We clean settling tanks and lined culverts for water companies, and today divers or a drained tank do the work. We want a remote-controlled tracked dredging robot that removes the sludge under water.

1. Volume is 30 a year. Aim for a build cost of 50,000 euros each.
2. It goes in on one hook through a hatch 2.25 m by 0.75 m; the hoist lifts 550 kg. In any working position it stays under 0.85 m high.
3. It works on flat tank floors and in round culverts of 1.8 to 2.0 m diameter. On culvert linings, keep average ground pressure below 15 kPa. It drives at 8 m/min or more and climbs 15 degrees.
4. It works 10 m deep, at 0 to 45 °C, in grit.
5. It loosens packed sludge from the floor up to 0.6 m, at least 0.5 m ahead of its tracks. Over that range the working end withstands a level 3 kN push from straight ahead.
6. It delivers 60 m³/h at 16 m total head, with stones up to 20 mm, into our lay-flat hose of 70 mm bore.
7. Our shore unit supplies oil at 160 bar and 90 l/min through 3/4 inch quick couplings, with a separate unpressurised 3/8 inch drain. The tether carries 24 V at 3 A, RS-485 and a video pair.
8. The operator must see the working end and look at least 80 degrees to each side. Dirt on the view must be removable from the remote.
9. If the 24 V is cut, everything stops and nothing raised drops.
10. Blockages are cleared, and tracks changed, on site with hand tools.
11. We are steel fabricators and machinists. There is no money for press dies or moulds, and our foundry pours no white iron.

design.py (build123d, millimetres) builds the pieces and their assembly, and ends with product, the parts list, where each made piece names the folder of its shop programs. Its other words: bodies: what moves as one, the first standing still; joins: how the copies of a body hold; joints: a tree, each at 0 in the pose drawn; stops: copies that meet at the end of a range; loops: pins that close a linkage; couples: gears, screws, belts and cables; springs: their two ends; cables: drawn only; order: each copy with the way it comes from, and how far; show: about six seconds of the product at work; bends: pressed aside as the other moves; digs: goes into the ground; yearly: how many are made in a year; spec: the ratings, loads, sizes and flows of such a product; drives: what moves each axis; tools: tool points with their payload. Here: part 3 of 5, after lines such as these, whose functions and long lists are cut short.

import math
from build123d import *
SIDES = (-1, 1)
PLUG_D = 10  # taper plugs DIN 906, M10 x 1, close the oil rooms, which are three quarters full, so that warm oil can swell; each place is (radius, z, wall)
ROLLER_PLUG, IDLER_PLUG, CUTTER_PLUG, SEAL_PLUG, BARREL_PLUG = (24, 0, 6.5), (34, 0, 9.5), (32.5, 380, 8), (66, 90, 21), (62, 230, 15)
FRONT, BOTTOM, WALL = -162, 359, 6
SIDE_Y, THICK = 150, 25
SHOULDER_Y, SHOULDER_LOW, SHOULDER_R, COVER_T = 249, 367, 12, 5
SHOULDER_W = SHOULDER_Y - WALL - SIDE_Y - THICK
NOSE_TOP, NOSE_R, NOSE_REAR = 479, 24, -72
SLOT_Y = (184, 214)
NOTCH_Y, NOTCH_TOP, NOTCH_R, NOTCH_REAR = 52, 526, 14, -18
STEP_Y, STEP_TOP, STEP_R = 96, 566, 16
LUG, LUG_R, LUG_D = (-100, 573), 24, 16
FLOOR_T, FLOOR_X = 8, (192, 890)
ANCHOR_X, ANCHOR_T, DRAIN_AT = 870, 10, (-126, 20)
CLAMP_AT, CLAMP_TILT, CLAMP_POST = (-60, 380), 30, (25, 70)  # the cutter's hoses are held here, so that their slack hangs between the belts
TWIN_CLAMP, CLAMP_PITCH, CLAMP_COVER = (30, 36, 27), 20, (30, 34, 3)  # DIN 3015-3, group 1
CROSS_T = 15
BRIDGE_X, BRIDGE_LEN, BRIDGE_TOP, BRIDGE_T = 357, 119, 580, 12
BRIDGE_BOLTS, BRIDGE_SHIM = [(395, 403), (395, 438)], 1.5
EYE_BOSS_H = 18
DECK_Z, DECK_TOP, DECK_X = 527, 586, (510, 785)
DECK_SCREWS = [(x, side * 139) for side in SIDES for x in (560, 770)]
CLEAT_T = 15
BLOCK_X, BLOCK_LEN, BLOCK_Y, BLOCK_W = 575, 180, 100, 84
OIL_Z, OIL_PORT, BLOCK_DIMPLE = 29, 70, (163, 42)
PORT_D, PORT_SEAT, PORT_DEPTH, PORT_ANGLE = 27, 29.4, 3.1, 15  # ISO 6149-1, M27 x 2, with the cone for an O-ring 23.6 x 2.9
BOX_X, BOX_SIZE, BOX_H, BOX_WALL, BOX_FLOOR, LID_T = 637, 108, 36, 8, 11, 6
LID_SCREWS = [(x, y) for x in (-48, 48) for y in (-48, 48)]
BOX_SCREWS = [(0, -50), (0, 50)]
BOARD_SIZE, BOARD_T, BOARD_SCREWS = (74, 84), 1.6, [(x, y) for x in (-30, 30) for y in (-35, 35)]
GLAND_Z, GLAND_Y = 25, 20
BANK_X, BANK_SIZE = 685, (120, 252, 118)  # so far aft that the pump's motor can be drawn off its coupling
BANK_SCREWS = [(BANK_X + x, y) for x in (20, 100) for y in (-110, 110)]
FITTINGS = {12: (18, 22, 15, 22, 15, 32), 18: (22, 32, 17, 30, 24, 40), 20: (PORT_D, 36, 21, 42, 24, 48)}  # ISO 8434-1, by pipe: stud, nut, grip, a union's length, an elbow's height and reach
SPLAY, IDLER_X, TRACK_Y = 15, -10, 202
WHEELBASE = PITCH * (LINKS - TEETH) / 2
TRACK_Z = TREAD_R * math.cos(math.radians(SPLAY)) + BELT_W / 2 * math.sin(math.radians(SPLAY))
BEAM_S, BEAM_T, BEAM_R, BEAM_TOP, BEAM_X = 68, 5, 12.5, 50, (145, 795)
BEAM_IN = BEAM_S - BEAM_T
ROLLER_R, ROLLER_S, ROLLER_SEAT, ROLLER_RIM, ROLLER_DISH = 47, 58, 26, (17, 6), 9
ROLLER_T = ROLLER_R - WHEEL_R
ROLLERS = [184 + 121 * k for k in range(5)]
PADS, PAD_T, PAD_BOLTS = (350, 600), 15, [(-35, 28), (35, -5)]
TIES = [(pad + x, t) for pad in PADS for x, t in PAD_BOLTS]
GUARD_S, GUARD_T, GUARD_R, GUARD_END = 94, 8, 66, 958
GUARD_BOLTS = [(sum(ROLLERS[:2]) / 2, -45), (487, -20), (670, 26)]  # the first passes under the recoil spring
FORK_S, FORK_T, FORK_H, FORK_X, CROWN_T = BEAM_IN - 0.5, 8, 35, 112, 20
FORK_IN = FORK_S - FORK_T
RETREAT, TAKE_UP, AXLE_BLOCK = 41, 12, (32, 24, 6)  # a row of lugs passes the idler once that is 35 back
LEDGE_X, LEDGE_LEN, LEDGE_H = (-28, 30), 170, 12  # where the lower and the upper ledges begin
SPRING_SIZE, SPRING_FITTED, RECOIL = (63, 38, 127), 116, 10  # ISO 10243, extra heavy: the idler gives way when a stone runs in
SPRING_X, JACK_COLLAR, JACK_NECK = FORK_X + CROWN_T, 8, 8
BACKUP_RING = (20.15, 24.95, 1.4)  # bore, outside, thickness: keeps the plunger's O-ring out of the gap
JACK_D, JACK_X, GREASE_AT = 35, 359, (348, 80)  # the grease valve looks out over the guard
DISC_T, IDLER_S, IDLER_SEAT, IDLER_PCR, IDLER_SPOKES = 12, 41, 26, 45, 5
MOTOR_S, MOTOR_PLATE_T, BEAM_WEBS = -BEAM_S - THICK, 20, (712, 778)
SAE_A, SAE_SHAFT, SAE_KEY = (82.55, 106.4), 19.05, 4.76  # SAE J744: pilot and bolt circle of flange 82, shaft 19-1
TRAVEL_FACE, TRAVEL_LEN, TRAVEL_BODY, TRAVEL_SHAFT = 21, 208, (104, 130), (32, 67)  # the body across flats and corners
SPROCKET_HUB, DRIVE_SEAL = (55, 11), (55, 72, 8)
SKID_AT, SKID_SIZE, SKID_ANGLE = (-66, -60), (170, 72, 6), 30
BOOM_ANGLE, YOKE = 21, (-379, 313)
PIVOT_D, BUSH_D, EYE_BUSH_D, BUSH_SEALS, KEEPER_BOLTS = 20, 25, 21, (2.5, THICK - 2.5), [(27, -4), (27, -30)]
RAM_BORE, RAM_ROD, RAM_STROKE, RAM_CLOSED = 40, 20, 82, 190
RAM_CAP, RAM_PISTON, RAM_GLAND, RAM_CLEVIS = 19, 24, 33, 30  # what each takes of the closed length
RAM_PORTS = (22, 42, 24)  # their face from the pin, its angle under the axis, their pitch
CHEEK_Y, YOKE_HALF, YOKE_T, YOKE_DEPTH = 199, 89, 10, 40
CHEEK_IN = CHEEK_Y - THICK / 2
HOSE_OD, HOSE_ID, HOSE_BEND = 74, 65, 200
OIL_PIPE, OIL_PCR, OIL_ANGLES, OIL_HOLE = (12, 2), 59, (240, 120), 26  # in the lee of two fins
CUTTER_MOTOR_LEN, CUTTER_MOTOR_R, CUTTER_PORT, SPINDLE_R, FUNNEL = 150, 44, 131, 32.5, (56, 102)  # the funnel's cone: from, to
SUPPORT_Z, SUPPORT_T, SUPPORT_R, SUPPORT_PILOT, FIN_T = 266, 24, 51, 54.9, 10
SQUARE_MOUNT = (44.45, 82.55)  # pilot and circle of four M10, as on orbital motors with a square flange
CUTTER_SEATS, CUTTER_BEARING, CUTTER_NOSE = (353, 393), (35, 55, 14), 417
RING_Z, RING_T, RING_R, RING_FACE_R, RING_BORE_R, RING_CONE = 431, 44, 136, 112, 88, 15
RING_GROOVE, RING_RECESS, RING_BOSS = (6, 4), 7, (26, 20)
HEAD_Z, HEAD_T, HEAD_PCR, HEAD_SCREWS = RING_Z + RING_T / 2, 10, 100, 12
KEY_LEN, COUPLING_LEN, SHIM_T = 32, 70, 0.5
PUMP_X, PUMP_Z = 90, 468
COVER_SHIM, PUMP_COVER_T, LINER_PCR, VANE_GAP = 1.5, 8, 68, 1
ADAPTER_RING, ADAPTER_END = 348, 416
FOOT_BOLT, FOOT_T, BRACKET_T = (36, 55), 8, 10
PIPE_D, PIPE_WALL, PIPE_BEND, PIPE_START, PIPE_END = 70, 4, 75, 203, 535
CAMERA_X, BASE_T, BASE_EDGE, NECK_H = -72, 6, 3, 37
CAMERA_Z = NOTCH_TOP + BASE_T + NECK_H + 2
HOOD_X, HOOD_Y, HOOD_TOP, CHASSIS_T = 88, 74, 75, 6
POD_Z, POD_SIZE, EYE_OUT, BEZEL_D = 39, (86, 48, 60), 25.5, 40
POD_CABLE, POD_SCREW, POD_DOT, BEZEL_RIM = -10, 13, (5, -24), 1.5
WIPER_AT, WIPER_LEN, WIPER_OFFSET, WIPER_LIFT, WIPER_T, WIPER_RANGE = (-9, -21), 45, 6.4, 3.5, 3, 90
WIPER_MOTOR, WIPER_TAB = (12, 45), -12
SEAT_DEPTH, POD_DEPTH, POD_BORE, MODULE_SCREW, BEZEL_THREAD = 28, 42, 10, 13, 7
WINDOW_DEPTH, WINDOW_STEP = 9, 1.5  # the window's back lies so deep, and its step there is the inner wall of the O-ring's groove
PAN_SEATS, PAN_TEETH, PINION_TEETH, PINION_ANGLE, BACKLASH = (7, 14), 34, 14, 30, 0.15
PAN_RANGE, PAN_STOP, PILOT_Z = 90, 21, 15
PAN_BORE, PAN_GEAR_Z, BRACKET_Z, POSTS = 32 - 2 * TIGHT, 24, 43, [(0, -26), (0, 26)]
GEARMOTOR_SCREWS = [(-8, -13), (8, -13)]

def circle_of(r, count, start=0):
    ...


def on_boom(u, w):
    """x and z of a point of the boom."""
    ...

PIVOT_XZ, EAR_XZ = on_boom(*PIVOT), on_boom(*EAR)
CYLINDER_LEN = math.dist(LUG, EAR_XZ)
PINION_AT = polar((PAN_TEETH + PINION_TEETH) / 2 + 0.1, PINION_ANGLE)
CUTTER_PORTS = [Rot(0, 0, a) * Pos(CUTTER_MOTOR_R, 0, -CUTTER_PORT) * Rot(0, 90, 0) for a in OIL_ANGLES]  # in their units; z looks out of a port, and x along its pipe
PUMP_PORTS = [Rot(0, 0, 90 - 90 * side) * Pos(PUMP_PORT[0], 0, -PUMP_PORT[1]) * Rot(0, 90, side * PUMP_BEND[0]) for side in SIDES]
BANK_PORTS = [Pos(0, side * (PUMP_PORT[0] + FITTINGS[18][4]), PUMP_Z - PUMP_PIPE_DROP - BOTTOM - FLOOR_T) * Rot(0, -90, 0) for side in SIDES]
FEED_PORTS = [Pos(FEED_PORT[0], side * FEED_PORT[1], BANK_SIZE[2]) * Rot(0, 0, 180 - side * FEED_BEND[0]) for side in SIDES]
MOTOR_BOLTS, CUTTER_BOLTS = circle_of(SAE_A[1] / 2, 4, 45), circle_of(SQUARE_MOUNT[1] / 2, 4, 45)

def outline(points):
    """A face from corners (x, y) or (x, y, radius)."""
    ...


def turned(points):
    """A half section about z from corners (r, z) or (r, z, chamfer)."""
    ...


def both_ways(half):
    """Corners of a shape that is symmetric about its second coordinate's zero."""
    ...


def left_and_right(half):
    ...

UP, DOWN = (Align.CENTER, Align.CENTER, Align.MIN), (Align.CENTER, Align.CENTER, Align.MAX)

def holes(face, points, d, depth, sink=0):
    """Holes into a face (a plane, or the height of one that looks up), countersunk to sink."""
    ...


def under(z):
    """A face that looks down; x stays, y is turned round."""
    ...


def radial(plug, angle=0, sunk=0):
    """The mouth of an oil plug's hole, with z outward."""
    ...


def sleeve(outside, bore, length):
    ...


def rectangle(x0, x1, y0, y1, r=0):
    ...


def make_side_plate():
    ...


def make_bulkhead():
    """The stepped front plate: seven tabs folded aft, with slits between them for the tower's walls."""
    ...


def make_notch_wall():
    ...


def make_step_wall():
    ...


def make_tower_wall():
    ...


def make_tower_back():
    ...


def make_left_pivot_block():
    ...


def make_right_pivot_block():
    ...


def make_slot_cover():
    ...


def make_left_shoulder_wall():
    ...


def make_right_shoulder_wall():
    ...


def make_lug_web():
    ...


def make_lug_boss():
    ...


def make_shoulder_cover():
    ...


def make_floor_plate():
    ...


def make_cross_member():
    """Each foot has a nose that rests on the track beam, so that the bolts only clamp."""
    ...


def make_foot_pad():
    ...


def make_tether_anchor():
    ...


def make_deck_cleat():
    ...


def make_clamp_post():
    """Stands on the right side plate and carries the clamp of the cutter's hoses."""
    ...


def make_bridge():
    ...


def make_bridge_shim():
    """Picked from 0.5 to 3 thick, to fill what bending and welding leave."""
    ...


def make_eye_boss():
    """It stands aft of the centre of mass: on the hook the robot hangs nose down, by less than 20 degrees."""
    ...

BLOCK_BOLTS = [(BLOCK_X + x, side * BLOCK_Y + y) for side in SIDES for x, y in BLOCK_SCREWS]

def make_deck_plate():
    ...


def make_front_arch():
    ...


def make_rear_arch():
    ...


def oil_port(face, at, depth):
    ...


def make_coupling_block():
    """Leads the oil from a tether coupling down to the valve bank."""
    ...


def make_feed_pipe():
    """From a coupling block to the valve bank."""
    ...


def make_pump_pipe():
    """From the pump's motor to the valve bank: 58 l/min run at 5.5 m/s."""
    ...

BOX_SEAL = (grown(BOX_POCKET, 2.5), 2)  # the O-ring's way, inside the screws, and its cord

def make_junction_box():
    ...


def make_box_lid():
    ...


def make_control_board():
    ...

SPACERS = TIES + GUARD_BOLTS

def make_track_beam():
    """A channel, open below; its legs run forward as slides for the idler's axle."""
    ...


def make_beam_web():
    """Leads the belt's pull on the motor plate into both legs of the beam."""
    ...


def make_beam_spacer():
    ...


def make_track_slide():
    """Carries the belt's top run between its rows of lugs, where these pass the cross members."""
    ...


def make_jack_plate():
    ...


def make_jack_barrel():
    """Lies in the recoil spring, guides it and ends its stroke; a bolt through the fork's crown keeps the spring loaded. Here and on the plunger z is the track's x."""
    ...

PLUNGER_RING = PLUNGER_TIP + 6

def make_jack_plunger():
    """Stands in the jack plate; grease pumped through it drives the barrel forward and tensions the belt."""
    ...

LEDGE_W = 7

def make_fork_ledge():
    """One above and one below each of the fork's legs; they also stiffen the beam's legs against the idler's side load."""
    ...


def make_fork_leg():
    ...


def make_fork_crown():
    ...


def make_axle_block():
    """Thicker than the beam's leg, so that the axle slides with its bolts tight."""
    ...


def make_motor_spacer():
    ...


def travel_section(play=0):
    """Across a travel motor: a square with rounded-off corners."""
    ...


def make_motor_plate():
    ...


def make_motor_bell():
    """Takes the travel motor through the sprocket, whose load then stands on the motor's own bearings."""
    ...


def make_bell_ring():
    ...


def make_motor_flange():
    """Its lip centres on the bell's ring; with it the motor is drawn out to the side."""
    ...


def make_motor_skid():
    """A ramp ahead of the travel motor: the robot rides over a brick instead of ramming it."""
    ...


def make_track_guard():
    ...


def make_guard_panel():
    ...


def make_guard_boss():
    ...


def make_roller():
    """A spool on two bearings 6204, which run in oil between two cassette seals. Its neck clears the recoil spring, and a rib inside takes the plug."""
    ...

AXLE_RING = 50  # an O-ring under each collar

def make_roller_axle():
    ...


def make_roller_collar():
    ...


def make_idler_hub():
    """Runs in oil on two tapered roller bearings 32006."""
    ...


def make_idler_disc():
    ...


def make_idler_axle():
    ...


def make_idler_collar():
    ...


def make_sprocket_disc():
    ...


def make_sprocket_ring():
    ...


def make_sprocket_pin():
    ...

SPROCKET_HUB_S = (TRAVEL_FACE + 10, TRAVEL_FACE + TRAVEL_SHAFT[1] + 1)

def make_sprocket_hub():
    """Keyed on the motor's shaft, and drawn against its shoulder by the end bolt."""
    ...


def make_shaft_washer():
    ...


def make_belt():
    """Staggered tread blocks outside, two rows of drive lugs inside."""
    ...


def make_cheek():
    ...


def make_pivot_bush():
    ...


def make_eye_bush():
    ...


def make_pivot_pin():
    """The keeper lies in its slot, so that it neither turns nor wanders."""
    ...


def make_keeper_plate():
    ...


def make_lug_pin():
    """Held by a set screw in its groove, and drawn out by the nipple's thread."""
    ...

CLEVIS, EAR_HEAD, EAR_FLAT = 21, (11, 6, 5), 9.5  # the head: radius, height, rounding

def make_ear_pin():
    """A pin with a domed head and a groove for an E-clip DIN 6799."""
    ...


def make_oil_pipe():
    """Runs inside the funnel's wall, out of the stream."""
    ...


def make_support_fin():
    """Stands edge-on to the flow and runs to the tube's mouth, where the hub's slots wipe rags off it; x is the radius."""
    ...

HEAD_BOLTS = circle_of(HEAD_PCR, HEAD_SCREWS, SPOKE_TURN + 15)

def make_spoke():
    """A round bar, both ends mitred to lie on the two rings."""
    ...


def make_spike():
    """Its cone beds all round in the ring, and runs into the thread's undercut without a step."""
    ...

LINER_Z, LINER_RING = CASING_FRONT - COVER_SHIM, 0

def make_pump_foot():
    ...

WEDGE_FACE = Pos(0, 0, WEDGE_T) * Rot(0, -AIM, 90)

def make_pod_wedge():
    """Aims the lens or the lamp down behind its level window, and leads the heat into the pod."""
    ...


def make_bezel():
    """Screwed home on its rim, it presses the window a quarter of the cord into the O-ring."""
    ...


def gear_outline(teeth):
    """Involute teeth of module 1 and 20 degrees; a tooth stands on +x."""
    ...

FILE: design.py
def make_pan_gear():
    with BuildPart() as part:
        revolve(turned([(0, -3), (11.8, -3), (11.8, 1), (15, 1), (15, 7), (0, 7)]), Axis.Z)
        extrude(Pos(0, 0, 7) * gear_outline(PAN_TEETH), amount=5, dir=(0, 0, 1))
        holes(12, [(0, 0)], 20.05, 15)
        holes(Plane.YZ.offset(15), [(0, 4)], 3, 15)  # M3
    return part.part


def make_pan_pinion():
    with BuildPart() as part:
        extrude(gear_outline(PINION_TEETH), amount=6, dir=(0, 0, 1))
        Cylinder(5.5, 12, align=UP)
        holes(12, [(0, 0)], 5, 12)
        holes(Plane.YZ.offset(5.5), [(0, 9)], 3, 5.5)  # M3
    return part.part


def make_motor_bracket():
    with BuildPart() as part:
        extrude(outline(both_ways([(8, 20, 3), (-5, 20, 2), (-5, 30, 2), (24, 30, 3), (34, 20, 3)])), amount=2)
        holes(2, POSTS + [(PINION_AT[0] + x, PINION_AT[1] + y) for x, y in GEARMOTOR_SCREWS], 3.4, 2)
        holes(2, [PINION_AT], 7, 2)
    return part.part


def make_motor_post():
    return sleeve(6, 3.4, BRACKET_Z - PILOT_Z)


# ================================================================ Bought: fasteners, bearings and seals
HEXAGON = {6: (10, 4), 8: (13, 5.3), 10: (16, 6.4), 12: (18, 7.5), 14: (21, 8.8), 16: (24, 10)}  # across flats, head height
SOCKET = {3: (5.5, 2.5), 4: (7, 3), 5: (8.5, 4), 6: (10, 5), 8: (13, 6), 10: (16, 8)}  # head, key


def hexagon(across, z, height, mode=Mode.ADD):
    extrude(outline(circle_of(across / math.sqrt(3), 6)).moved(Pos(0, 0, z)), amount=height, mode=mode)


def make_hex_bolt(d, length):
    across, head = HEXAGON[d]
    with BuildPart() as part:
        hexagon(across, 0, head)
        revolve(turned([(0, 0), (across * 0.6, 0), (across * 0.6, head - across * 0.08), (across * 0.48, head), (0, head)]), Axis.Z, mode=Mode.INTERSECT)
        Cylinder(d / 2, length, align=DOWN)
    return part.part


def make_cap_screw(d, length):
    head, key = SOCKET[d]
    with BuildPart() as part:
        Cylinder(head / 2, d, align=UP)
        Cylinder(d / 2, length, align=DOWN)
        hexagon(key, 0.45 * d, d, Mode.SUBTRACT)
    return part.part


def make_sunk_screw(d, length):
    with BuildPart() as part:
        revolve(turned([(0, 0), (1.12 * d, 0), (d / 2, -0.62 * d), (d / 2, -length), (0, -length)]), Axis.Z)
        hexagon(0.62 * d, -0.44 * d, d, Mode.SUBTRACT)
    return part.part


def make_set_screw(d, length):
    with BuildPart() as part:
        revolve(turned([(0, 0), (d / 2, 0), (d / 2, -length, 0.1 * d), (0, -length)]), Axis.Z)
        hexagon(d / 2, -0.6 * d, d, Mode.SUBTRACT)
    return part.part


def make_nut(d, height):
    with BuildPart() as part:
        hexagon(HEXAGON[d][0], 0, height)
        holes(height, [(0, 0)], d, height)
    return part.part


def make_shaft_nut(d, outside, height):
    with BuildPart() as part:
        add(sleeve(outside, d, height))
        with PolarLocations(outside / 2, 4):
            Box(5, 6, 2 * height, mode=Mode.SUBTRACT)
    return part.part


def make_e_clip():
    with BuildPart() as part:
        add(sleeve(23, 12, 1.3))
        Box(12, 10.3, 4, align=(Align.MIN, Align.CENTER, Align.CENTER), mode=Mode.SUBTRACT)
    return part.part


def make_key(width, height):
    """Lies along z with its underside on x = 0."""
    with BuildPart() as part:
        with BuildSketch(Plane((0, 0, 0), (0, 0, 1), (1, 0, 0))):
            SlotOverall(KEY_LEN, width)
        extrude(amount=height)
    return part.part


def make_o_ring(bore, cord):
    with BuildPart() as part:
        Torus((bore + cord) / 2, cord / 2)
    return part.part


def make_backup_ring():
    """Cut through at a slant, so that it opens over the plunger's end."""
    bore, outside, t = BACKUP_RING
    with BuildPart() as part:
        add(sleeve(outside, bore, t))
        with Locations((bore / 2, 0, t / 2)):
            Box(bore / 2, 4 * t, 0.2, rotation=(30, 0, 0), mode=Mode.SUBTRACT)
    return part.part


def make_ball_bearing(bore, outside, width):
    """Inner ring, and outer ring with the balls."""
    split = bore + 0.32 * (outside - bore)
    return sleeve(split, bore, width), sleeve(outside, split + 0.1, width)


def make_taper_bearing(bore, outside, width):
    """Cone with its rollers, and cup; the cup's thick end is down."""
    small, large = (bore + 0.62 * (outside - bore)) / 2, (bore + 0.85 * (outside - bore)) / 2
    with BuildPart() as cone:
        revolve(turned([(bore / 2, 0), (small - 0.05, 0), (large - 0.05, width - 3), (large - 3, width), (bore / 2, width)]), Axis.Z)
    with BuildPart() as cup:
        revolve(turned([(small, 0), (outside / 2, 0), (outside / 2, width - 3), (large, width - 3)]), Axis.Z)
    return cone.part, cup.part


def make_lip_seal(bore, outside, width):
    with BuildPart() as part:
        r, wall = bore / 2, (outside - bore) / 8
        revolve(turned([(outside / 2, 0), (outside / 2, width), (r + wall, width), (r, width / 3), (r, 0), (r + wall, 0), (r + 2 * wall, width - wall), (outside / 2 - wall, width - wall), (outside / 2 - wall, 0)]), Axis.Z)
    return part.part


def make_cassette_seal(bore, outside, width):
    """Closed all round: its lips run on a sleeve of its own, behind a labyrinth."""
    r, middle = bore / 2, (bore + outside) / 4
    with BuildPart() as part:
        revolve(turned([(r, 0), (outside / 2, 0, 0.5), (outside / 2, width), (middle + 0.5, width), (middle + 0.5, width - 2), (middle - 0.5, width - 2), (middle - 0.5, width), (r, width)]), Axis.Z)
    return part.part


def make_rim_ring(way, cord):
    """An O-ring as it lies in a rim's groove."""
    rim = outline(way).outer_wire()
    with BuildPart() as part:
        with BuildSketch(Plane(rim @ 0, z_dir=rim % 0)):
            Circle(cord / 2)
        sweep(path=rim)
    return part.part


def make_pin_cap(d):
    with BuildPart() as part:
        revolve(turned([(0, 0), (d / 2 + 0.04, 0), (d / 2 + 0.04, -6), (d / 2 - 1, -6), (d / 2 - 1, -1), (0, -1)]), Axis.Z)
    return part.part


def make_grommet(hole, bore, wall):
    """Its lip lies on z = 0, its neck points down."""
    with BuildPart() as part:
        revolve(turned([(bore / 2, -wall), (hole / 2, -wall), (hole / 2, 0), (hole / 2 + 2, 0), (hole / 2 + 2, 1.5, 0.5), (bore / 2, 1.5)]), Axis.Z)
    return part.part


def make_disc(d, t):
    with BuildPart() as part:
        Cylinder(d / 2, t, align=UP)
    return part.part


# ================================================================ Bought: drives. A motor's face is at z = 0, its shaft points up
def motor_shaft(d, length, key, proud, start):
    with BuildPart() as part:
        with Locations((0, 0, -20)):
            Cylinder(d / 2, length + 20, align=UP)
            Cylinder(d / 2 + 5, 8, align=UP)
        with Locations((0, 0, start)):
            Box(d / 2 + proud, key - 0.16, length - start - 3, align=(Align.MIN, Align.CENTER, Align.MIN))
    return part.part


def shaft_room(d, face):
    holes(face, [(0, 0)], d + 0.1, face + 20.1)
    holes(-11.9, [(0, 0)], d + 10.2, 8.2)


TRAVEL_PORT = (-TRAVEL_BODY[0] / 2, 16, -165)


def make_travel_motor():
    """An orbital disc-valve motor with a square flange: bearing housing, gear set, valve housing."""
    with BuildPart() as part:
        with BuildSketch():
            add(travel_section())
        extrude(amount=-TRAVEL_LEN)
        revolve(turned([(44, -24), (70, -20), (70, -84), (44, -70)]), Axis.Z, mode=Mode.SUBTRACT)
        Cylinder(SAE_A[0] / 2 - 0.02, 6, align=UP)
        shaft_room(35, 6)
        holes(0, MOTOR_BOLTS, 12, 24)
    return part.part


def make_travel_shaft():
    d, length = TRAVEL_SHAFT
    with BuildPart() as part:
        add(motor_shaft(d, length, 10, 3, 19))
        Cylinder(17.5, SPROCKET_HUB_S[0] - TRAVEL_FACE, align=UP)
        Cylinder(17.5, 12, align=DOWN)
        holes(length, [(0, 0)], 8, 18)
    return part.part


def make_cutter_motor():
    pilot = SQUARE_MOUNT[0] / 2 - 0.025
    with BuildPart() as part:
        revolve(turned([(0, 3), (pilot, 3, 0.5), (pilot, 0), (50, 0), (50, -20, 2), (CUTTER_MOTOR_R, -24), (CUTTER_MOTOR_R, -CUTTER_MOTOR_LEN, 6), (0, -CUTTER_MOTOR_LEN)]), Axis.Z)
        shaft_room(25, 3)
        holes(0, CUTTER_BOLTS, 10, 17)
        for port in CUTTER_PORTS:
            holes(Plane(port), [(0, 0)], 18, 15)
    return part.part


def make_pump_motor():
    with BuildPart() as part:
        extrude(outline(left_and_right([(18, -48, 10), (66, -13, 10), (66, 13, 10), (18, 48, 10)])), amount=-14)
        extrude(Pos(0, 0, -14) * outline(rectangle(-42, 42, -52, 52, 24)), amount=-112)
        Cylinder(SAE_A[0] / 2 - 0.02, 6, align=UP)
        shaft_room(SAE_SHAFT, 6)
        holes(0, circle_of(SAE_A[1] / 2, 2), 11, 14)
        for port in PUMP_PORTS:
            holes(Plane(port), [(0, 0)], 22, 15)
    return part.part


def make_gearmotor():
    """Here the shaft points down."""
    with BuildPart() as part:
        extrude(outline(rectangle(-12, 12, -18, 10, 2)), amount=18)
        with Locations((0, -28, 9.5)):
            Cylinder(8.5, 20, rotation=(90, 0, 0))
        holes(under(0), [(0, 0)], 5, 8.2)
        holes(under(0), [(x, -y) for x, y in GEARMOTOR_SCREWS], 3, 6)
    return part.part


def make_gearmotor_shaft():
    with BuildPart() as part:
        with Locations((0, 0, 8)):
            Cylinder(2.49, 22, align=DOWN)
        with Locations((4, 0, -2)):
            Box(4, 6, 14, align=DOWN, mode=Mode.SUBTRACT)
    return part.part


def make_wiper_motor():
    """Its tab lies on z = 0, its body points up."""
    with BuildPart() as part:
        Cylinder(WIPER_MOTOR[0] / 2, WIPER_MOTOR[1], align=UP)
        with BuildSketch() as tab:
            SlotCenterPoint((0, WIPER_TAB / 2), (0, 0), WIPER_MOTOR[0])
        extrude(tab.sketch, amount=-2)
        holes(0, [(0, WIPER_TAB)], 3.4, 2)
        holes(WIPER_MOTOR[1], [(0, 0)], 6.05, 15.05)
    return part.part


def make_wiper_spindle():
    seat = POD_SIZE[0] + WIPER_LIFT
    with BuildPart() as part:
        revolve(turned([(0, WIPER_MOTOR[1] - 15), (3, WIPER_MOTOR[1] - 15), (3, seat + WIPER_T - 0.2), (0, seat + WIPER_T - 0.2)]), Axis.Z)
        with Locations((3.25, 0, seat), (-3.25, 0, seat)):
            Box(2, 8, WIPER_T, align=UP, mode=Mode.SUBTRACT)
        holes(seat + WIPER_T, [(0, 0)], 3, 9)
    return part.part


PORT_FACE = Rot(0, RAM_PORTS[1] - 90, 0) * Pos(0, 0, RAM_PORTS[0])  # z looks out of the ports
RAM_END, FEED_Z = RAM_CAP + RAM_PISTON + RAM_STROKE + RAM_GLAND, RAM_BORE / 2 + 6.5


def make_cylinder_barrel():
    """x runs from its eye toward the rod's, z down. A pipe under the barrel feeds the rod's side through the gland."""
    bore, gland, rod = RAM_BORE / 2, RAM_END - RAM_GLAND, RAM_ROD / 2 + 0.05
    upper, lower = ((p.X, p.Z, 2) for p in ((PORT_FACE * Pos(way * (RAM_PORTS[2] / 2 + 9), 0)).position for way in SIDES))
    with BuildPart() as part:
        extrude(Plane.XZ * outline([(27, -16), (-14, -16, 15), upper, lower, (27, FEED_Z + 5)]), amount=15, both=True)
        revolve(outline([(25, 0), (RAM_END, 0), (RAM_END, bore + 3), (25, bore + 3)]), Axis.X)
        with Locations(Plane.YZ.offset(26)):
            with Locations((0, FEED_Z)):
                Cylinder(4, gland - 16, align=UP)
        room = [(RAM_CAP - 0.5, 0), (RAM_END, 0), (RAM_END, rod), (gland, rod), (gland, bore), (RAM_CAP + 10, bore), (RAM_CAP + 10, 11), (RAM_CAP - 0.5, 11)]
        revolve(outline(room), Axis.X, mode=Mode.SUBTRACT)
        holes(Plane.XZ.offset(15), [(0, 0)], EYE_BUSH_D, 30)
    return part.part


def make_cylinder_rod():
    """Piston and its nut, rod, clevis, and a mud shroud that is open below."""
    end, bore, r = CYLINDER_LEN, RAM_BORE / 2, RAM_ROD / 2
    nut, base = end - RAM_CLOSED + RAM_CAP, end - RAM_CLEVIS
    with BuildPart() as part:
        shroud = [(base + 8, 0), (base + 8, bore + 5.5), (base - 102, bore + 5.5), (base - 102, bore + 4), (base, bore + 4), (base, r)]
        revolve(outline(shroud + [(nut + RAM_PISTON, r), (nut + RAM_PISTON, bore - 0.05), (nut + 10, bore - 0.05), (nut + 10, 10), (nut, 10), (nut, 0)]), Axis.X)
        with Locations((base - 52, 0, bore + 1)):
            Box(104, 12, 10, align=UP, mode=Mode.SUBTRACT)
        extrude(Plane.XZ * outline([(base + 4, -15), (end + 15, -15, 14), (end + 15, 15, 14), (base + 4, 15)]), amount=CLEVIS, both=True)
        with Locations((end - EAR_FLAT - 2.2, -CLEVIS, 0)):
            Box(4, 6, 12)
        with Locations((end, 0, 0)):
            Box(44, THICK + 1, 40, mode=Mode.SUBTRACT)
        holes(Plane.XZ.offset(CLEVIS), [(end, 0)], LUG_D, 2 * CLEVIS)
    return part.part


# ================================================================ Bought: lines, fittings and camera parts
HOSE_WAY = [on_boom(YOKE_DEPTH + 4, 0), on_boom(120, 0), (-133, PUMP_Z), (PUMP_X + LINER_Z - PUMP_COVER_T - 4, PUMP_Z)]


def make_suction_hose():
    """One length from the yoke to the pump; it bends across the boom's pivot, to a radius of 150 at the least."""
    with BuildPart() as part:
        with BuildLine() as way:
            FilletPolyline(*[(x, 0, z) for x, z in HOSE_WAY], radius=HOSE_BEND)
        with BuildSketch(Plane(way.line @ 0, z_dir=way.line % 0)):
            Circle(HOSE_OD / 2)
            Circle(HOSE_ID / 2, mode=Mode.SUBTRACT)
        sweep(path=way.line)
    return part.part


def make_hose_clamp():
    with BuildPart() as part:
        Cylinder(HOSE_OD / 2 + 0.8, 14)
        with Locations((0, -HOSE_OD / 2 - 3, 0)):
            Box(22, 10, 14)
        Cylinder(HOSE_OD / 2 - 0.3, 14, mode=Mode.SUBTRACT)
    return part.part


def make_twin_clamp():
    """Both halves, closed on two hoses that run along x."""
    length, _, height = TWIN_CLAMP
    with BuildPart() as part:
        Box(*TWIN_CLAMP, align=UP)
        holes(Plane.YZ.offset(length / 2), [(way * CLAMP_PITCH / 2, height / 2) for way in SIDES], 12, length)
        holes(height, [(0, 0)], 6.6, height)
    return part.part


def make_clamp_cover():
    with BuildPart() as part:
        Box(*CLAMP_COVER, align=UP)
        holes(CLAMP_COVER[2], [(0, 0)], 6.6, CLAMP_COVER[2])
    return part.part


def make_weld_elbow():
    with BuildPart() as part:
        with BuildSketch(Plane.XZ):
            with Locations((PIPE_BEND, 0)):
                Circle(PIPE_D / 2)
                Circle(PIPE_D / 2 - PIPE_WALL, mode=Mode.SUBTRACT)
        revolve(axis=Axis.Z, revolution_arc=90)
    return part.part


def make_lifting_eye():
    with BuildPart() as part:
        revolve(turned([(0, -24), (8, -24, 1), (8, 0), (16, 0), (16, 5), (11, 12), (0, 12)]), Axis.Z)
        with Locations((0, 0, 30)):
            Torus(19.5, 6.5, rotation=(0, 90, 0))
    return part.part


STUD = [(PORT_D / 2, -16, 1), (PORT_D / 2, -4.5), (12, -4.5), (12, 0)]  # ISO 6149-2: the O-ring lies on its neck


def make_oil_coupling():
    with BuildPart() as part:
        revolve(turned([(9, -16), *STUD, (24, 0, 1), (24, 12), (27, 12, 1), (27, 62), (26, 63), (26, 65), (27, 66), (27, 92, 5), (15, 92), (15, 86), (9, 86)]), Axis.Z)
    return part.part


def make_pipe_elbow(d):
    """Its stud points down, the nut of its cutting ring toward +x."""
    stud, nut, grip, _, height, reach = FITTINGS[d]
    foot, body = STUD if stud == PORT_D else [(stud / 2, -12, 1), (stud / 2, 0)], d + 7
    with BuildPart() as part:
        revolve(turned([(0, foot[0][1]), *foot, (foot[-1][0], height), (0, height)]), Axis.Z)
        if stud == PORT_D:
            hexagon(32, 0, 8)
        with Locations((-body / 2, 0, height)):
            Box(reach - grip + body / 2, body, body, align=(Align.MIN, Align.CENTER, Align.CENTER))
        extrude(Plane.YZ.offset(reach - grip) * Pos(0, height) * outline(circle_of(nut / math.sqrt(3), 6)), amount=grip)
        holes(under(-16), [(0, 0)], d - 4, 16 + height)
        holes(Plane.YZ.offset(reach), [(0, height)], d - 3, reach + d / 2 - 1)
        holes(Plane.YZ.offset(reach), [(0, height)], d - 0.04, grip)
    return part.part


def make_drain_coupling():
    with BuildPart() as part:
        revolve(turned([(4, -28), (8, -28, 1), (8, 0), (11, 0), (11, 14), (14, 14, 1), (14, 48, 2), (8, 48), (8, 42), (4, 42)]), Axis.Z)
        hexagon(24, 0, 8)
        holes(8, [(0, 0)], 8, 8)
    return part.part


def make_pipe_union(d):
    """Its stud points down; the nut above it closes a cutting ring on the pipe."""
    stud, nut, grip, length, *_ = FITTINGS[d]
    with BuildPart() as part:
        revolve(turned([(0, -12), (stud / 2, -12, 1), (stud / 2, length), (0, length)]), Axis.Z)
        hexagon(nut, 0, 6)
        hexagon(nut, length - grip + 2, grip - 2)
        holes(length, [(0, 0)], d - 0.04, grip)
        holes(length, [(0, 0)], d - 3, length + 12)
    return part.part


def make_grease_riser():
    """Its taper stud points down; the valve goes into its head along x."""
    top = GREASE_AT[1] - JACK_D / 2
    with BuildPart() as part:
        revolve(turned([(0, -4.8), (5, -4.8, 0.5), (5, 3), (8, 5), (8, top - 9), (0, top - 9)]), Axis.Z)
        with Locations((2, 0, top)):
            Box(22, 17, 18)
        holes(under(-4.8), [(0, 0)], 4, top + 6.8)
        holes(Plane.YZ.offset(13), [(0, top)], PLUG_D, 13)
    return part.part


def make_grease_valve():
    """A nipple with a check valve; slackened by a turn, it lets the grease out."""
    with BuildPart() as part:
        revolve(turned([(0, -9), (5, -9, 0.5), (5, 0), (2.4, 14), (2.4, 17), (3.25, 18), (3.25, 21, 1), (0, 21)]), Axis.Z)
        hexagon(14, 0, 14)
    return part.part


def make_grease_nipple():
    with BuildPart() as part:
        Cylinder(3, 5.5, align=DOWN)
        hexagon(7, 0, 3)
        holes(3, [(0, 0)], 2, 2.5, sink=5)
    return part.part


def make_seal_seat():
    """The cartridge's fixed part; oil reaches both pairs of faces by its cross holes."""
    with BuildPart() as part:
        add(sleeve(62.09, 44.1, 45))
        holes(Plane.XZ.offset(32), [(0, 22)], 10, 64)
    return part.part


def make_window():
    """Stepped in front, so that the glass stands flush with the bezel and can be wiped, and behind, where it backs the O-ring against the water."""
    rim, r, t = BEZEL_D / 2 - 0.7, BEZEL_D / 2 - 3.2, WINDOW_DEPTH + BEZEL_RIM
    with BuildPart() as part:
        revolve(turned([(0, 0), (r, 0), (r, WINDOW_STEP), (rim, WINDOW_STEP), (rim, 4), (r, 4), (r, t, 0.3), (0, t)]), Axis.Z)
    return part.part


def make_wiper_blade():
    """Its lip stands 0.2 lower than the glass."""
    with BuildPart() as part:
        lip = [(WIPER_OFFSET + y, z) for y, z in left_and_right([(0.3, BEZEL_RIM - 0.2 - WIPER_LIFT), (1.5, 0)])]
        extrude(Plane.YZ.offset(8) * outline(lip), amount=WIPER_LEN - 9)
    return part.part


def make_valve_bank():
    """Five sections between two end plates."""
    length, width, height = BANK_SIZE
    with BuildPart() as part:
        Box(length, width, height, align=(Align.MIN, Align.CENTER, Align.MIN))
        with Locations(*[(length, 40 * k, 70) for k in range(-2, 3)]):
            Cylinder(16, 24, rotation=(0, 90, 0))
        holes(under(0), [(x - BANK_X, y) for x, y in BANK_SCREWS], 8, 16)
        for front, top in zip(BANK_PORTS, FEED_PORTS):
            holes(Plane(front), [(0, 0)], 22, 15)
            oil_port(Plane(top), (0, 0), 20)
    return part.part


def make_cable_gland():
    with BuildPart() as part:
        revolve(turned([(0, -8), (6, -8), (6, 5.5), (8.3, 5.5), (8.3, 22, 2.5), (0, 22)]), Axis.Z)
        hexagon(15, 0, 3.5)
        holes(22, [(0, 0)], 6, 30)
    return part.part


def make_tether_socket():
    with BuildPart() as part:
        revolve(turned([(0, -8), (6, -8), (6, 0), (7.5, 0), (7.5, 26, 1), (0, 26)]), Axis.Z)
        hexagon(17, 0, 6)
        holes(26, circle_of(4, 6), 2, 12)
    return part.part


def make_board_pillar():
    with BuildPart() as part:
        hexagon(5.5, 0, 5)
        Cylinder(1.5, 6, align=DOWN)
        holes(5, [(0, 0)], 3, 4.5)
    return part.part


def make_camera_module():
    with BuildPart() as part:
        revolve(turned([(0, 0), (16, 0), (16, 2), (9.5, 2), (9.5, 7), (6, 9.4), (0, 10.4)]), Axis.Z)
        holes(2, circle_of(MODULE_SCREW, 2), 3.2, 2)
    return part.part


def make_thermal_pad():
    with BuildPart() as part:
        Cylinder(16.7, 0.5, align=UP)
        holes(0.5, circle_of(MODULE_SCREW, 2), 3.4, 0.5)
        holes(0.5, [(0, 0)], 10, 0.5)
    return part.part


# ================================================================ Places
FLIP = Rot(180, 0, 0)
BOOM = Pos(YOKE[0], 0, YOKE[1]) * Rot(0, -BOOM_ANGLE, 0)
TOOL = BOOM * Rot(0, -90, 0)
PUMP = Location(Plane.YZ.offset(PUMP_X)) * Pos(0, PUMP_Z)
CAMERA = Pos(CAMERA_X, 0, CAMERA_Z)
DECK = Pos(0, 0, DECK_Z + WALL)
BOX = DECK * Pos(BOX_X, 0)
CYLINDER_ANGLE = math.degrees(math.atan2(EAR_XZ[1] - LUG[1], EAR_XZ[0] - LUG[0]))
PINION_TURN = PINION_ANGLE + 180 / PINION_TEETH


def upright(side, y, t):
    """For a plate that is drawn in x and z, with its inner face y from the middle."""
    return Pos(0, y + t if side > 0 else -y, 0) * Rot(90, 0, 0)


def across(x):
    """For a plate that is drawn in y and z."""
    return Location(Plane.YZ.offset(x))


def outward(side, x, y, z):
    """For a round piece whose z points away from the middle."""
    return Pos(x, side * y, z) * Rot(-90 * side, 0, 0)


def track(side):
    return Pos(IDLER_X, side * TRACK_Y, TRACK_Z) * Rot(side * SPLAY, 0, 0)


def axle(side, x, s=0, t=0):
    return track(side) * outward(side, x, s, t)


def ends(places, z):
    """At both ends of each axle, looking out."""
    return [place * turn * Pos(0, 0, z) for place in places for turn in (Rot(0, 0, 0), FLIP)]


def cylinder(side):
    return Pos(LUG[0], side * CHEEK_Y, LUG[1]) * Rot(0, -CYLINDER_ANGLE, 0)


def pod_front(side, depth=0):
    """On a window's axis, so deep in its pod; z looks forward and x up."""
    return CAMERA * Pos(depth - POD_SIZE[0] / 2, side * (HOOD_Y / 2 + EYE_OUT), POD_Z) * Rot(0, -90, 0)


ROLLER_AXES = [axle(side, x, 0, ROLLER_T) for side in SIDES for x in ROLLERS]
IDLER_AXES = [axle(side, 0) for side in SIDES]
DRIVE_AXES = [axle(side, WHEELBASE) for side in SIDES]
SPROCKETS = [place * Rot(0, 0, 90 + 90 * side) for place, side in zip(DRIVE_AXES, SIDES)]  # a pin on top
TRAVEL_MOTORS = [place * Pos(0, 0, TRAVEL_FACE) * Rot(0, 0, 90 * side) for place, side in zip(DRIVE_AXES, SIDES)]  # ports up, away from the spoil
RISERS = [track(side) * Pos(GREASE_AT[0], 0, JACK_D / 2) * Rot(0, 0, 90 * side) for side in SIDES]
PIVOT_BUSHES = [outward(side, PIVOT_XZ[0], CHEEK_IN, PIVOT_XZ[1]) for side in SIDES]
EYE_BUSHES = [outward(side, x, CHEEK_IN, z) for x, z in (EAR_XZ, LUG) for side in SIDES]
EAR_PINS = [cylinder(side) * Pos(CYLINDER_LEN, 0) * Rot(90, 0, 180) for side in SIDES]
OIL_PORTS = [DECK * Pos(BLOCK_X, side * BLOCK_Y) * place for place in (Pos(BLOCK_LEN, 0, OIL_Z) * Rot(0, 90, 0), Pos(OIL_PORT, 0) * FLIP) for side in SIDES]
BANK, PUMP_MOTOR, CUTTER_MOTOR = Pos(BANK_X, 0, BOTTOM + FLOOR_T), PUMP * Pos(0, 0, ADAPTER_END) * FLIP, TOOL * Pos(0, 0, SUPPORT_Z)
OIL_PORTS += [BANK * port for port in FEED_PORTS]
DRAIN = Pos(0, 0, BOTTOM + FLOOR_T) * across(ANCHOR_X) * Pos(*DRAIN_AT)
CLAMP = Pos(CLAMP_AT[0], SIDE_Y - CLAMP_POST[1], CLAMP_AT[1]) * Rot(90, 0, CLAMP_TILT)  # on the post's end; z looks inboard, and x aft along the hoses
LENS_POD = CAMERA * Pos(0, -HOOD_Y / 2, POD_Z)
LENS_SEAT, LAMP_SEAT = (pod_front(side, SEAT_DEPTH) * WEDGE_FACE for side in SIDES)
WIPER = LENS_POD * Pos(POD_SIZE[0] / 2, *WIPER_AT) * Rot(0, -90, 0)  # from the pod's back; z looks forward and x up
BOSS_SCREW = 10  # which of the head's screws carries the boss

if __name__ == "__main__":
    side_plate, notch_wall, step_wall, tower_wall, tower_back = make_side_plate(), make_notch_wall(), make_step_wall(), make_tower_wall(), make_tower_back()
    slot_cover, shoulder_cover = make_slot_cover(), make_shoulder_cover()
    lug_web, lug_boss, cross_member, foot_pad, deck_cleat = make_lug_web(), make_lug_boss(), make_cross_member(), make_foot_pad(), make_deck_cleat()
    coupling_block, oil_coupling, cable_gland, board_pillar = make_coupling_block(), make_oil_coupling(), make_cable_gland(), make_board_pillar()

    track_beam, beam_web, beam_spacer, track_slide = make_track_beam(), make_beam_web(), make_beam_spacer(), make_track_slide()
    fork_leg, fork_crown, axle_block, jack_plate, jack_barrel, jack_plunger = make_fork_leg(), make_fork_crown(), make_axle_block(), make_jack_plate(), make_jack_barrel(), make_jack_plunger()
    recoil_spring, grease_riser, grease_valve, grease_nipple = sleeve(*SPRING_SIZE[:2], SPRING_FITTED), make_grease_riser(), make_grease_valve(), make_grease_nipple()
    motor_spacer, motor_plate, motor_skid, fork_ledge, belt = make_motor_spacer(), make_motor_plate(), make_motor_skid(), make_fork_ledge(), make_belt()
    bridge_shim, pivot_cap, lug_cap, eye_bush, oil_plug = make_bridge_shim(), make_pin_cap(PIVOT_D), make_pin_cap(LUG_D), make_eye_bush(), make_set_screw(PLUG_D, 8)
    oil_pipe, pump_pipe, feed_pipe, pod_wedge, liner_seal = make_oil_pipe(), make_pump_pipe(), make_feed_pipe(), make_pod_wedge(), sleeve(10, 6.2, 2)
    pipe_union, pipe_elbow = {d: make_pipe_union(d) for d in (12, 18)}, {d: make_pipe_elbow(d) for d in FITTINGS}
    track_guard, guard_panel, guard_boss = make_track_guard(), make_guard_panel(), make_guard_boss()
    roller, roller_axle, roller_collar, roller_seal = make_roller(), make_roller_axle(), make_roller_collar(), make_cassette_seal(28, 47, 7)
    idler_hub, idler_disc, idler_axle, idler_collar = make_idler_hub(), make_idler_disc(), make_idler_axle(), make_idler_collar()
    drive_disc, sprocket_ring, sprocket_pin = make_sprocket_disc(), make_sprocket_ring(), make_sprocket_pin()
    motor_bell, bell_ring, motor_flange, sprocket_hub, shaft_washer = make_motor_bell(), make_bell_ring(), make_motor_flange(), make_sprocket_hub(), make_shaft_washer()
    cheek, pivot_bush, pivot_pin, keeper_plate, lug_pin, ear_pin = make_cheek(), make_pivot_bush(), make_pivot_pin(), make_keeper_plate(), make_lug_pin(), make_ear_pin()
    barrel, rod, e_clip, spoke, spike, fin = make_cylinder_barrel(), make_cylinder_rod(), make_e_clip(), make_spoke(), make_spike(), make_support_fin()
    pump_foot, weld_elbow, hose_clamp, bezel, motor_post = make_pump_foot(), make_weld_elbow(), make_hose_clamp(), make_bezel(), make_motor_post()
    hose_bush, pod_grommet, backup_ring = make_grommet(OIL_HOLE + 1.1, 11.4, YOKE_DEPTH), make_grommet(8, 4, 6), make_backup_ring()
    inner_6204, outer_6204 = make_ball_bearing(20, 47, 14)
    inner_6207, outer_6207 = make_ball_bearing(35, 72, 17)
    inner_6804, outer_6804 = make_ball_bearing(20, 32, 7)
    cone_32006, cup_32006 = make_taper_bearing(30, 55, 17)
    cone_32907, cup_32907 = make_taper_bearing(*CUTTER_BEARING)
    travel_motor, travel_shaft, idler_seal, drive_seal = make_travel_motor(), make_travel_shaft(), make_cassette_seal(40, 55, 8), make_cassette_seal(*DRIVE_SEAL)
    long_key, window, shim, washer_10, washer_12, wide_washer = make_key(8, 7), make_window(), sleeve(42, 30.1, SHIM_T), sleeve(20, 10.5, 2), sleeve(24, 13, 2.5), sleeve(37, 13, 3)
    o_ring = {size: make_o_ring(*size) for size in ((5, 1.5), (12, 2), (16, 1.5), (17, 1.5), (20, 1.5), (20, 3), (23.6, 2.9), (26, 2), (34, 2), (72, 2), (82, 2))}
    hex_bolt = {size: make_hex_bolt(*size) for size in ((6, 18), (8, 16), (8, 20), (10, 20), (10, 25), (12, 35), (12, 40), (12, 50), (12, 60), (12, 150), (14, 30))}
    cap_screw = {size: make_cap_screw(*size) for size in ((3, 5), (3, 6), (3, 8), (3, 12), (3, 35), (4, 12), (4, 16), (6, 20), (8, 20), (8, 40), (8, 45), (8, 65), (8, 90), (10, 30), (10, 50))}
    sunk_screw = {size: make_sunk_screw(*size) for size in ((5, 14), (6, 12), (8, 25), (8, 30), (12, 35))}
    lug_screw, coupling_screw = make_set_screw(6, 16), make_set_screw(6, 8)
    couplings = [TOOL * Pos(0, 0, CUTTER_SEATS[0] - 6 - COUPLING_LEN), PUMP * Pos(0, 0, 338)]
    cutter_bearings = [TOOL * Pos(0, 0, CUTTER_SEATS[0] + CUTTER_BEARING[2]) * FLIP, TOOL * Pos(0, 0, CUTTER_SEATS[1])]
    pinion = CAMERA * Pos(*PINION_AT) * Rot(0, 0, PINION_TURN)
    cover_z = LINER_Z - PUMP_COVER_T
    wiper_arm = WIPER * Pos(0, 0, POD_SIZE[0] + WIPER_LIFT)
    head_screws = [TOOL * Pos(*p, HEAD_Z - RING_T + RING_RECESS) * FLIP for p in HEAD_BOLTS]
    ring_boss = head_screws.pop(BOSS_SCREW)

    assembly = Compound(children=[
        Pos(0, 0, BOTTOM) * make_floor_plate(),  # Floor plate-1
        *[upright(side, SIDE_Y, THICK) * side_plate for side in SIDES],  # Side plate
        Pos(FRONT, 0, 0) * make_bulkhead(),  # Bulkhead-1
        *[upright(side, NOTCH_Y, WALL) * notch_wall for side in SIDES],  # Notch wall
        *[upright(side, STEP_Y, WALL) * step_wall for side in SIDES],  # Step wall
        *[upright(side, SIDE_Y - WALL, WALL) * tower_wall for side in SIDES],  # Tower wall
        *[across(NOSE_REAR + WALL / 2) * Rot(0, 90 - 90 * side, 0) * Pos(0, 0, -WALL / 2) * tower_back for side in SIDES],  # Tower back
        outward(-1, PIVOT_XZ[0], SLOT_Y[1], PIVOT_XZ[1]) * make_left_pivot_block(),  # Left pivot block-1
        outward(1, PIVOT_XZ[0], SLOT_Y[1], PIVOT_XZ[1]) * make_right_pivot_block(),  # Right pivot block-1
        *[Pos(0, SLOT_Y[0] if side > 0 else -SLOT_Y[1], NOSE_TOP - WALL) * slot_cover for side in SIDES],  # Slot cover
        *[upright(side, SIDE_Y + THICK, SHOULDER_W) * shoulder_cover for side in SIDES],  # Shoulder cover
        outward(-1, 0, SHOULDER_Y - WALL, 0) * make_left_shoulder_wall(),  # Left shoulder wall-1
        outward(1, 0, SHOULDER_Y - WALL, 0) * make_right_shoulder_wall(),  # Right shoulder wall-1
        *[upright(side, SHOULDER_Y - WALL - THICK, THICK) * lug_web for side in SIDES],  # Lug web
        *[outward(side, LUG[0], SIDE_Y, LUG[1]) * lug_boss for side in SIDES],  # Lug boss
        *[across(IDLER_X + x - CROSS_T / 2) * cross_member for x in PADS],  # Cross member
        *[track(side) * Pos(x, 0, 0) * upright(side, -BEAM_S - PAD_T, PAD_T) * foot_pad for side in SIDES for x in PADS],  # Foot pad
        Pos(0, 0, BOTTOM + FLOOR_T) * across(ANCHOR_X) * make_tether_anchor(),  # Tether anchor-1
        DRAIN * Pos(0, 0, ANCHOR_T) * make_drain_coupling(),  # Drain coupling-1
        DRAIN * FLIP * make_nut(16, 8),  # Drain nut-1
        *[Pos(x, y, DECK_Z - CLEAT_T) * deck_cleat for x, y in DECK_SCREWS],  # Deck cleat
        CLAMP * Pos(0, 0, -CLAMP_POST[1]) * make_clamp_post(),  # Clamp post-1
        CLAMP * make_twin_clamp(),  # Twin clamp-1
        CLAMP * Pos(0, 0, TWIN_CLAMP[2]) * make_clamp_cover(),  # Clamp cover-1
        CLAMP * Pos(0, 0, TWIN_CLAMP[2] + CLAMP_COVER[2]) * make_hex_bolt(6, 40),  # Clamp bolt-1
        across(BRIDGE_X) * make_bridge(),  # Bridge-1
        *[upright(side, SIDE_Y - BRIDGE_SHIM, BRIDGE_SHIM) * bridge_shim for side in SIDES],  # Bridge shim
        Pos(BRIDGE_X + BRIDGE_LEN / 2, 0, BRIDGE_TOP) * make_eye_boss(),  # Eye boss-1
        Pos(BRIDGE_X + BRIDGE_LEN / 2, 0, BRIDGE_TOP + EYE_BOSS_H) * Rot(0, 0, 25) * make_lifting_eye(),  # Lifting eye-1
        *[outward(side, x, SIDE_Y + THICK + BRACKET_T * (side < 0), z) * washer_12 for side in SIDES for x, z in BRIDGE_BOLTS],  # Bridge washer
        *[outward(-1, x, SIDE_Y + THICK + BRACKET_T + 2.5, z) * hex_bolt[12, 50] for x, z in BRIDGE_BOLTS],  # Bracket bolt
        *[outward(1, x, SIDE_Y + THICK + 2.5, z) * hex_bolt[12, 40] for x, z in BRIDGE_BOLTS],  # Bridge bolt

        Pos(0, 0, DECK_Z) * make_deck_plate(),  # Deck plate-1
        DECK * across(BLOCK_X - 75) * make_front_arch(),  # Front arch-1
        DECK * across(BLOCK_X + BLOCK_LEN - 55) * make_rear_arch(),  # Rear arch-1
        *[DECK * Pos(x, y) * cap_screw[8, 20] for x, y in DECK_SCREWS],  # Deck screw
        *[DECK * Pos(BLOCK_X, side * BLOCK_Y) * coupling_block for side in SIDES],  # Coupling block
        *[Pos(x, y, DECK_Z) * FLIP * cap_screw[8, 20] for x, y in BLOCK_BOLTS],  # Block screw
        *[place * oil_coupling for place in OIL_PORTS[:2]],  # Oil coupling
        *[place * pipe_elbow[20] for place in OIL_PORTS[2:]],  # Oil elbow
        *[place * Pos(0, 0, -PORT_DEPTH / 2) * o_ring[23.6, 2.9] for place in OIL_PORTS],  # Port O-ring
        BOX * make_junction_box(),  # Junction box-1
        *[BOX * Pos(x, y, -WALL) * FLIP * cap_screw[4, 12] for x, y in BOX_SCREWS],  # Box screw
        *[BOX * Pos(x, y, BOX_FLOOR) * board_pillar for x, y in BOARD_SCREWS],  # Board pillar
        BOX * Pos(0, 0, BOX_FLOOR + 5) * make_control_board(),  # Control board-1
        *[BOX * Pos(x, y, BOX_FLOOR + 5 + BOARD_T) * cap_screw[3, 5] for x, y in BOARD_SCREWS],  # Board screw
        *[BOX * Pos(-BOX_SIZE / 2, side * GLAND_Y, GLAND_Z) * Rot(0, -90, 0) * cable_gland for side in SIDES],  # Cable gland
        BOX * Pos(BOX_SIZE / 2, 0, GLAND_Z) * Rot(0, 90, 0) * make_tether_socket(),  # Tether socket-1
        BOX * Pos(0, 0, BOX_H - 0.75) * make_rim_ring(*BOX_SEAL),  # Box O-ring-1
        BOX * Pos(0, 0, BOX_H) * make_box_lid(),  # Box lid-1
        *[BOX * Pos(x, y, BOX_H + LID_T) * cap_screw[4, 16] for x, y in LID_SCREWS],  # Lid screw
        BANK * make_valve_bank(),  # Valve bank-1
        *[place * Pos(0, 0, FITTINGS[20][4]) * Rot(90 - 90 * side, 0, 0) * feed_pipe for place, side in zip(OIL_PORTS[2:], SIDES)],  # Feed pipe
        *[BANK * port * pipe_union[18] for port in BANK_PORTS],  # Bank union
        *[PUMP_MOTOR * port * pipe_elbow[18] for port in PUMP_PORTS],  # Pump elbow
        *[PUMP_MOTOR * port * Pos(0, 0, FITTINGS[18][4]) * Rot(90 + 90 * side, 0, 0) * pump_pipe for port, side in zip(PUMP_PORTS, SIDES)],  # Pump pipe
        *[Pos(x, y, BOTTOM) * FLIP * hex_bolt[8, 20] for x, y in BANK_SCREWS],  # Bank bolt

        *[track(side) * track_beam for side in SIDES],  # Track beam
        *[axle(side, x, -BEAM_IN, t) * beam_spacer for side in SIDES for x, t in SPACERS],  # Beam spacer
        *[track(side) * across(x) * beam_web for side in SIDES for x in BEAM_WEBS],  # Beam web
        *[track(side) * across(JACK_X) * jack_plate for side in SIDES],  # Jack plate
        *[track(side) * Pos(x, 0, way * ((FORK_H + LEDGE_H) / 2 + 0.5)) * upright(leg, BEAM_IN - LEDGE_W, LEDGE_W) * fork_ledge for side in SIDES for leg in SIDES for x, way in zip(LEDGE_X, SIDES)],  # Fork ledge
        *[track(side) * Rot(90, 0, 0) * track_slide for side in SIDES],  # Track slide
        *[track(side) * upright(side, MOTOR_S, THICK) * motor_spacer for side in SIDES],  # Motor spacer
        *[place * Pos(0, 0, MOTOR_S - MOTOR_PLATE_T) * motor_plate for place in DRIVE_AXES],  # Motor plate
        *[track(side) * Pos(WHEELBASE + SKID_AT[0], side * (MOTOR_S - MOTOR_PLATE_T - SKID_SIZE[1] / 2), SKID_AT[1]) * Rot(0, SKID_ANGLE, 0) * motor_skid for side in SIDES],  # Motor skid
        *[axle(side, 0, GUARD_S) * track_guard for side in SIDES],  # Track guard
        *[axle(side, 0, GUARD_S + GUARD_T) * guard_panel for side in SIDES],  # Guard panel
        *[axle(side, x, BEAM_S, t) * guard_boss for side in SIDES for x, t in GUARD_BOLTS],  # Guard boss
        *[axle(side, x, -BEAM_S, t) * FLIP * hex_bolt[12, 150] for side in SIDES for x, t in GUARD_BOLTS],  # Guard bolt
        *[axle(side, x, BEAM_S, t) * hex_bolt[12, 150] for side in SIDES for x, t in TIES],  # Tie bolt
        *[track(side) * Rot(90, 0, 0) * belt for side in SIDES],  # Track belt
        *[place * roller for place in ROLLER_AXES],  # Roller
        *[place * roller_axle for place in ROLLER_AXES],  # Roller axle
        *[place * radial(ROLLER_PLUG, 0, 0.5) * oil_plug for place in ROLLER_AXES],  # Roller plug
        *[place * inner_6204 for place in ends(ROLLER_AXES, ROLLER_SEAT)],  # Roller bearing inner
        *[place * outer_6204 for place in ends(ROLLER_AXES, ROLLER_SEAT)],  # Roller bearing outer
        *[place * roller_seal for place in ends(ROLLER_AXES, ROLLER_SEAT + 16)],  # Roller seal
        *[place * roller_collar for place in ends(ROLLER_AXES, ROLLER_SEAT + 14)],  # Roller collar
        *[place * o_ring[17, 1.5] for place in ends(ROLLER_AXES, AXLE_RING)],  # Roller O-ring
        *[place * hex_bolt[10, 20] for place in ends(ROLLER_AXES, BEAM_S)],  # Roller bolt
        *[place * idler_hub for place in IDLER_AXES],  # Idler hub
        *[place * radial(IDLER_PLUG, 0, 0.5) * oil_plug for place in IDLER_AXES],  # Idler plug
        *[place * idler_disc for place in ends(IDLER_AXES, IDLER_S)],  # Idler disc
        *[place * Pos(*p) * sunk_screw[8, 25] for place in ends(IDLER_AXES, IDLER_S + DISC_T) for p in circle_of(IDLER_PCR, IDLER_SPOKES)],  # Idler screw
        *[place * idler_axle for place in IDLER_AXES],  # Idler axle
        *[place * cone_32006 for place in ends(IDLER_AXES, IDLER_SEAT)],  # Idler bearing cone
        *[place * cup_32006 for place in ends(IDLER_AXES, IDLER_SEAT)],  # Idler bearing cup
        *[place * idler_seal for place in ends(IDLER_AXES, IDLER_SEAT + 19)],  # Idler seal
        *[place * idler_collar for place in ends(IDLER_AXES, IDLER_SEAT + 17)],  # Idler collar
        *[place * o_ring[26, 2] for place in ends(IDLER_AXES, AXLE_RING)],  # Idler O-ring
        *[place * shim for place in ends(IDLER_AXES, IDLER_SEAT - SHIM_T)],  # Idler shim
        *[track(side) * upright(leg, FORK_IN, FORK_T) * fork_leg for side in SIDES for leg in SIDES],  # Fork leg
        *[track(side) * across(FORK_X) * fork_crown for side in SIDES],  # Fork crown
        *[place * axle_block for place in ends(IDLER_AXES, FORK_S)],  # Axle block
        *[place * wide_washer for place in ends(IDLER_AXES, FORK_S + AXLE_BLOCK[2])],  # Idler washer
        *[place * hex_bolt[12, 35] for place in ends(IDLER_AXES, FORK_S + AXLE_BLOCK[2] + 3)],  # Idler bolt
        *[track(side) * across(SPRING_X) * recoil_spring for side in SIDES],  # Recoil spring
        *[track(side) * across(FORK_X) * FLIP * hex_bolt[12, 60] for side in SIDES],  # Spring bolt
        *[track(side) * across(0) * jack_plunger for side in SIDES],  # Jack plunger
        *[track(side) * across(PLUNGER_RING) * o_ring[20, 3] for side in SIDES],  # Plunger O-ring
        *[track(side) * across(PLUNGER_RING + 2) * backup_ring for side in SIDES],  # Backup ring
        *[track(side) * across(0) * jack_barrel for side in SIDES],  # Jack barrel
        *[place * grease_riser for place in RISERS],  # Grease riser
        *[axle(side, GREASE_AT[0], 13, GREASE_AT[1]) * grease_valve for side in SIDES],  # Grease valve
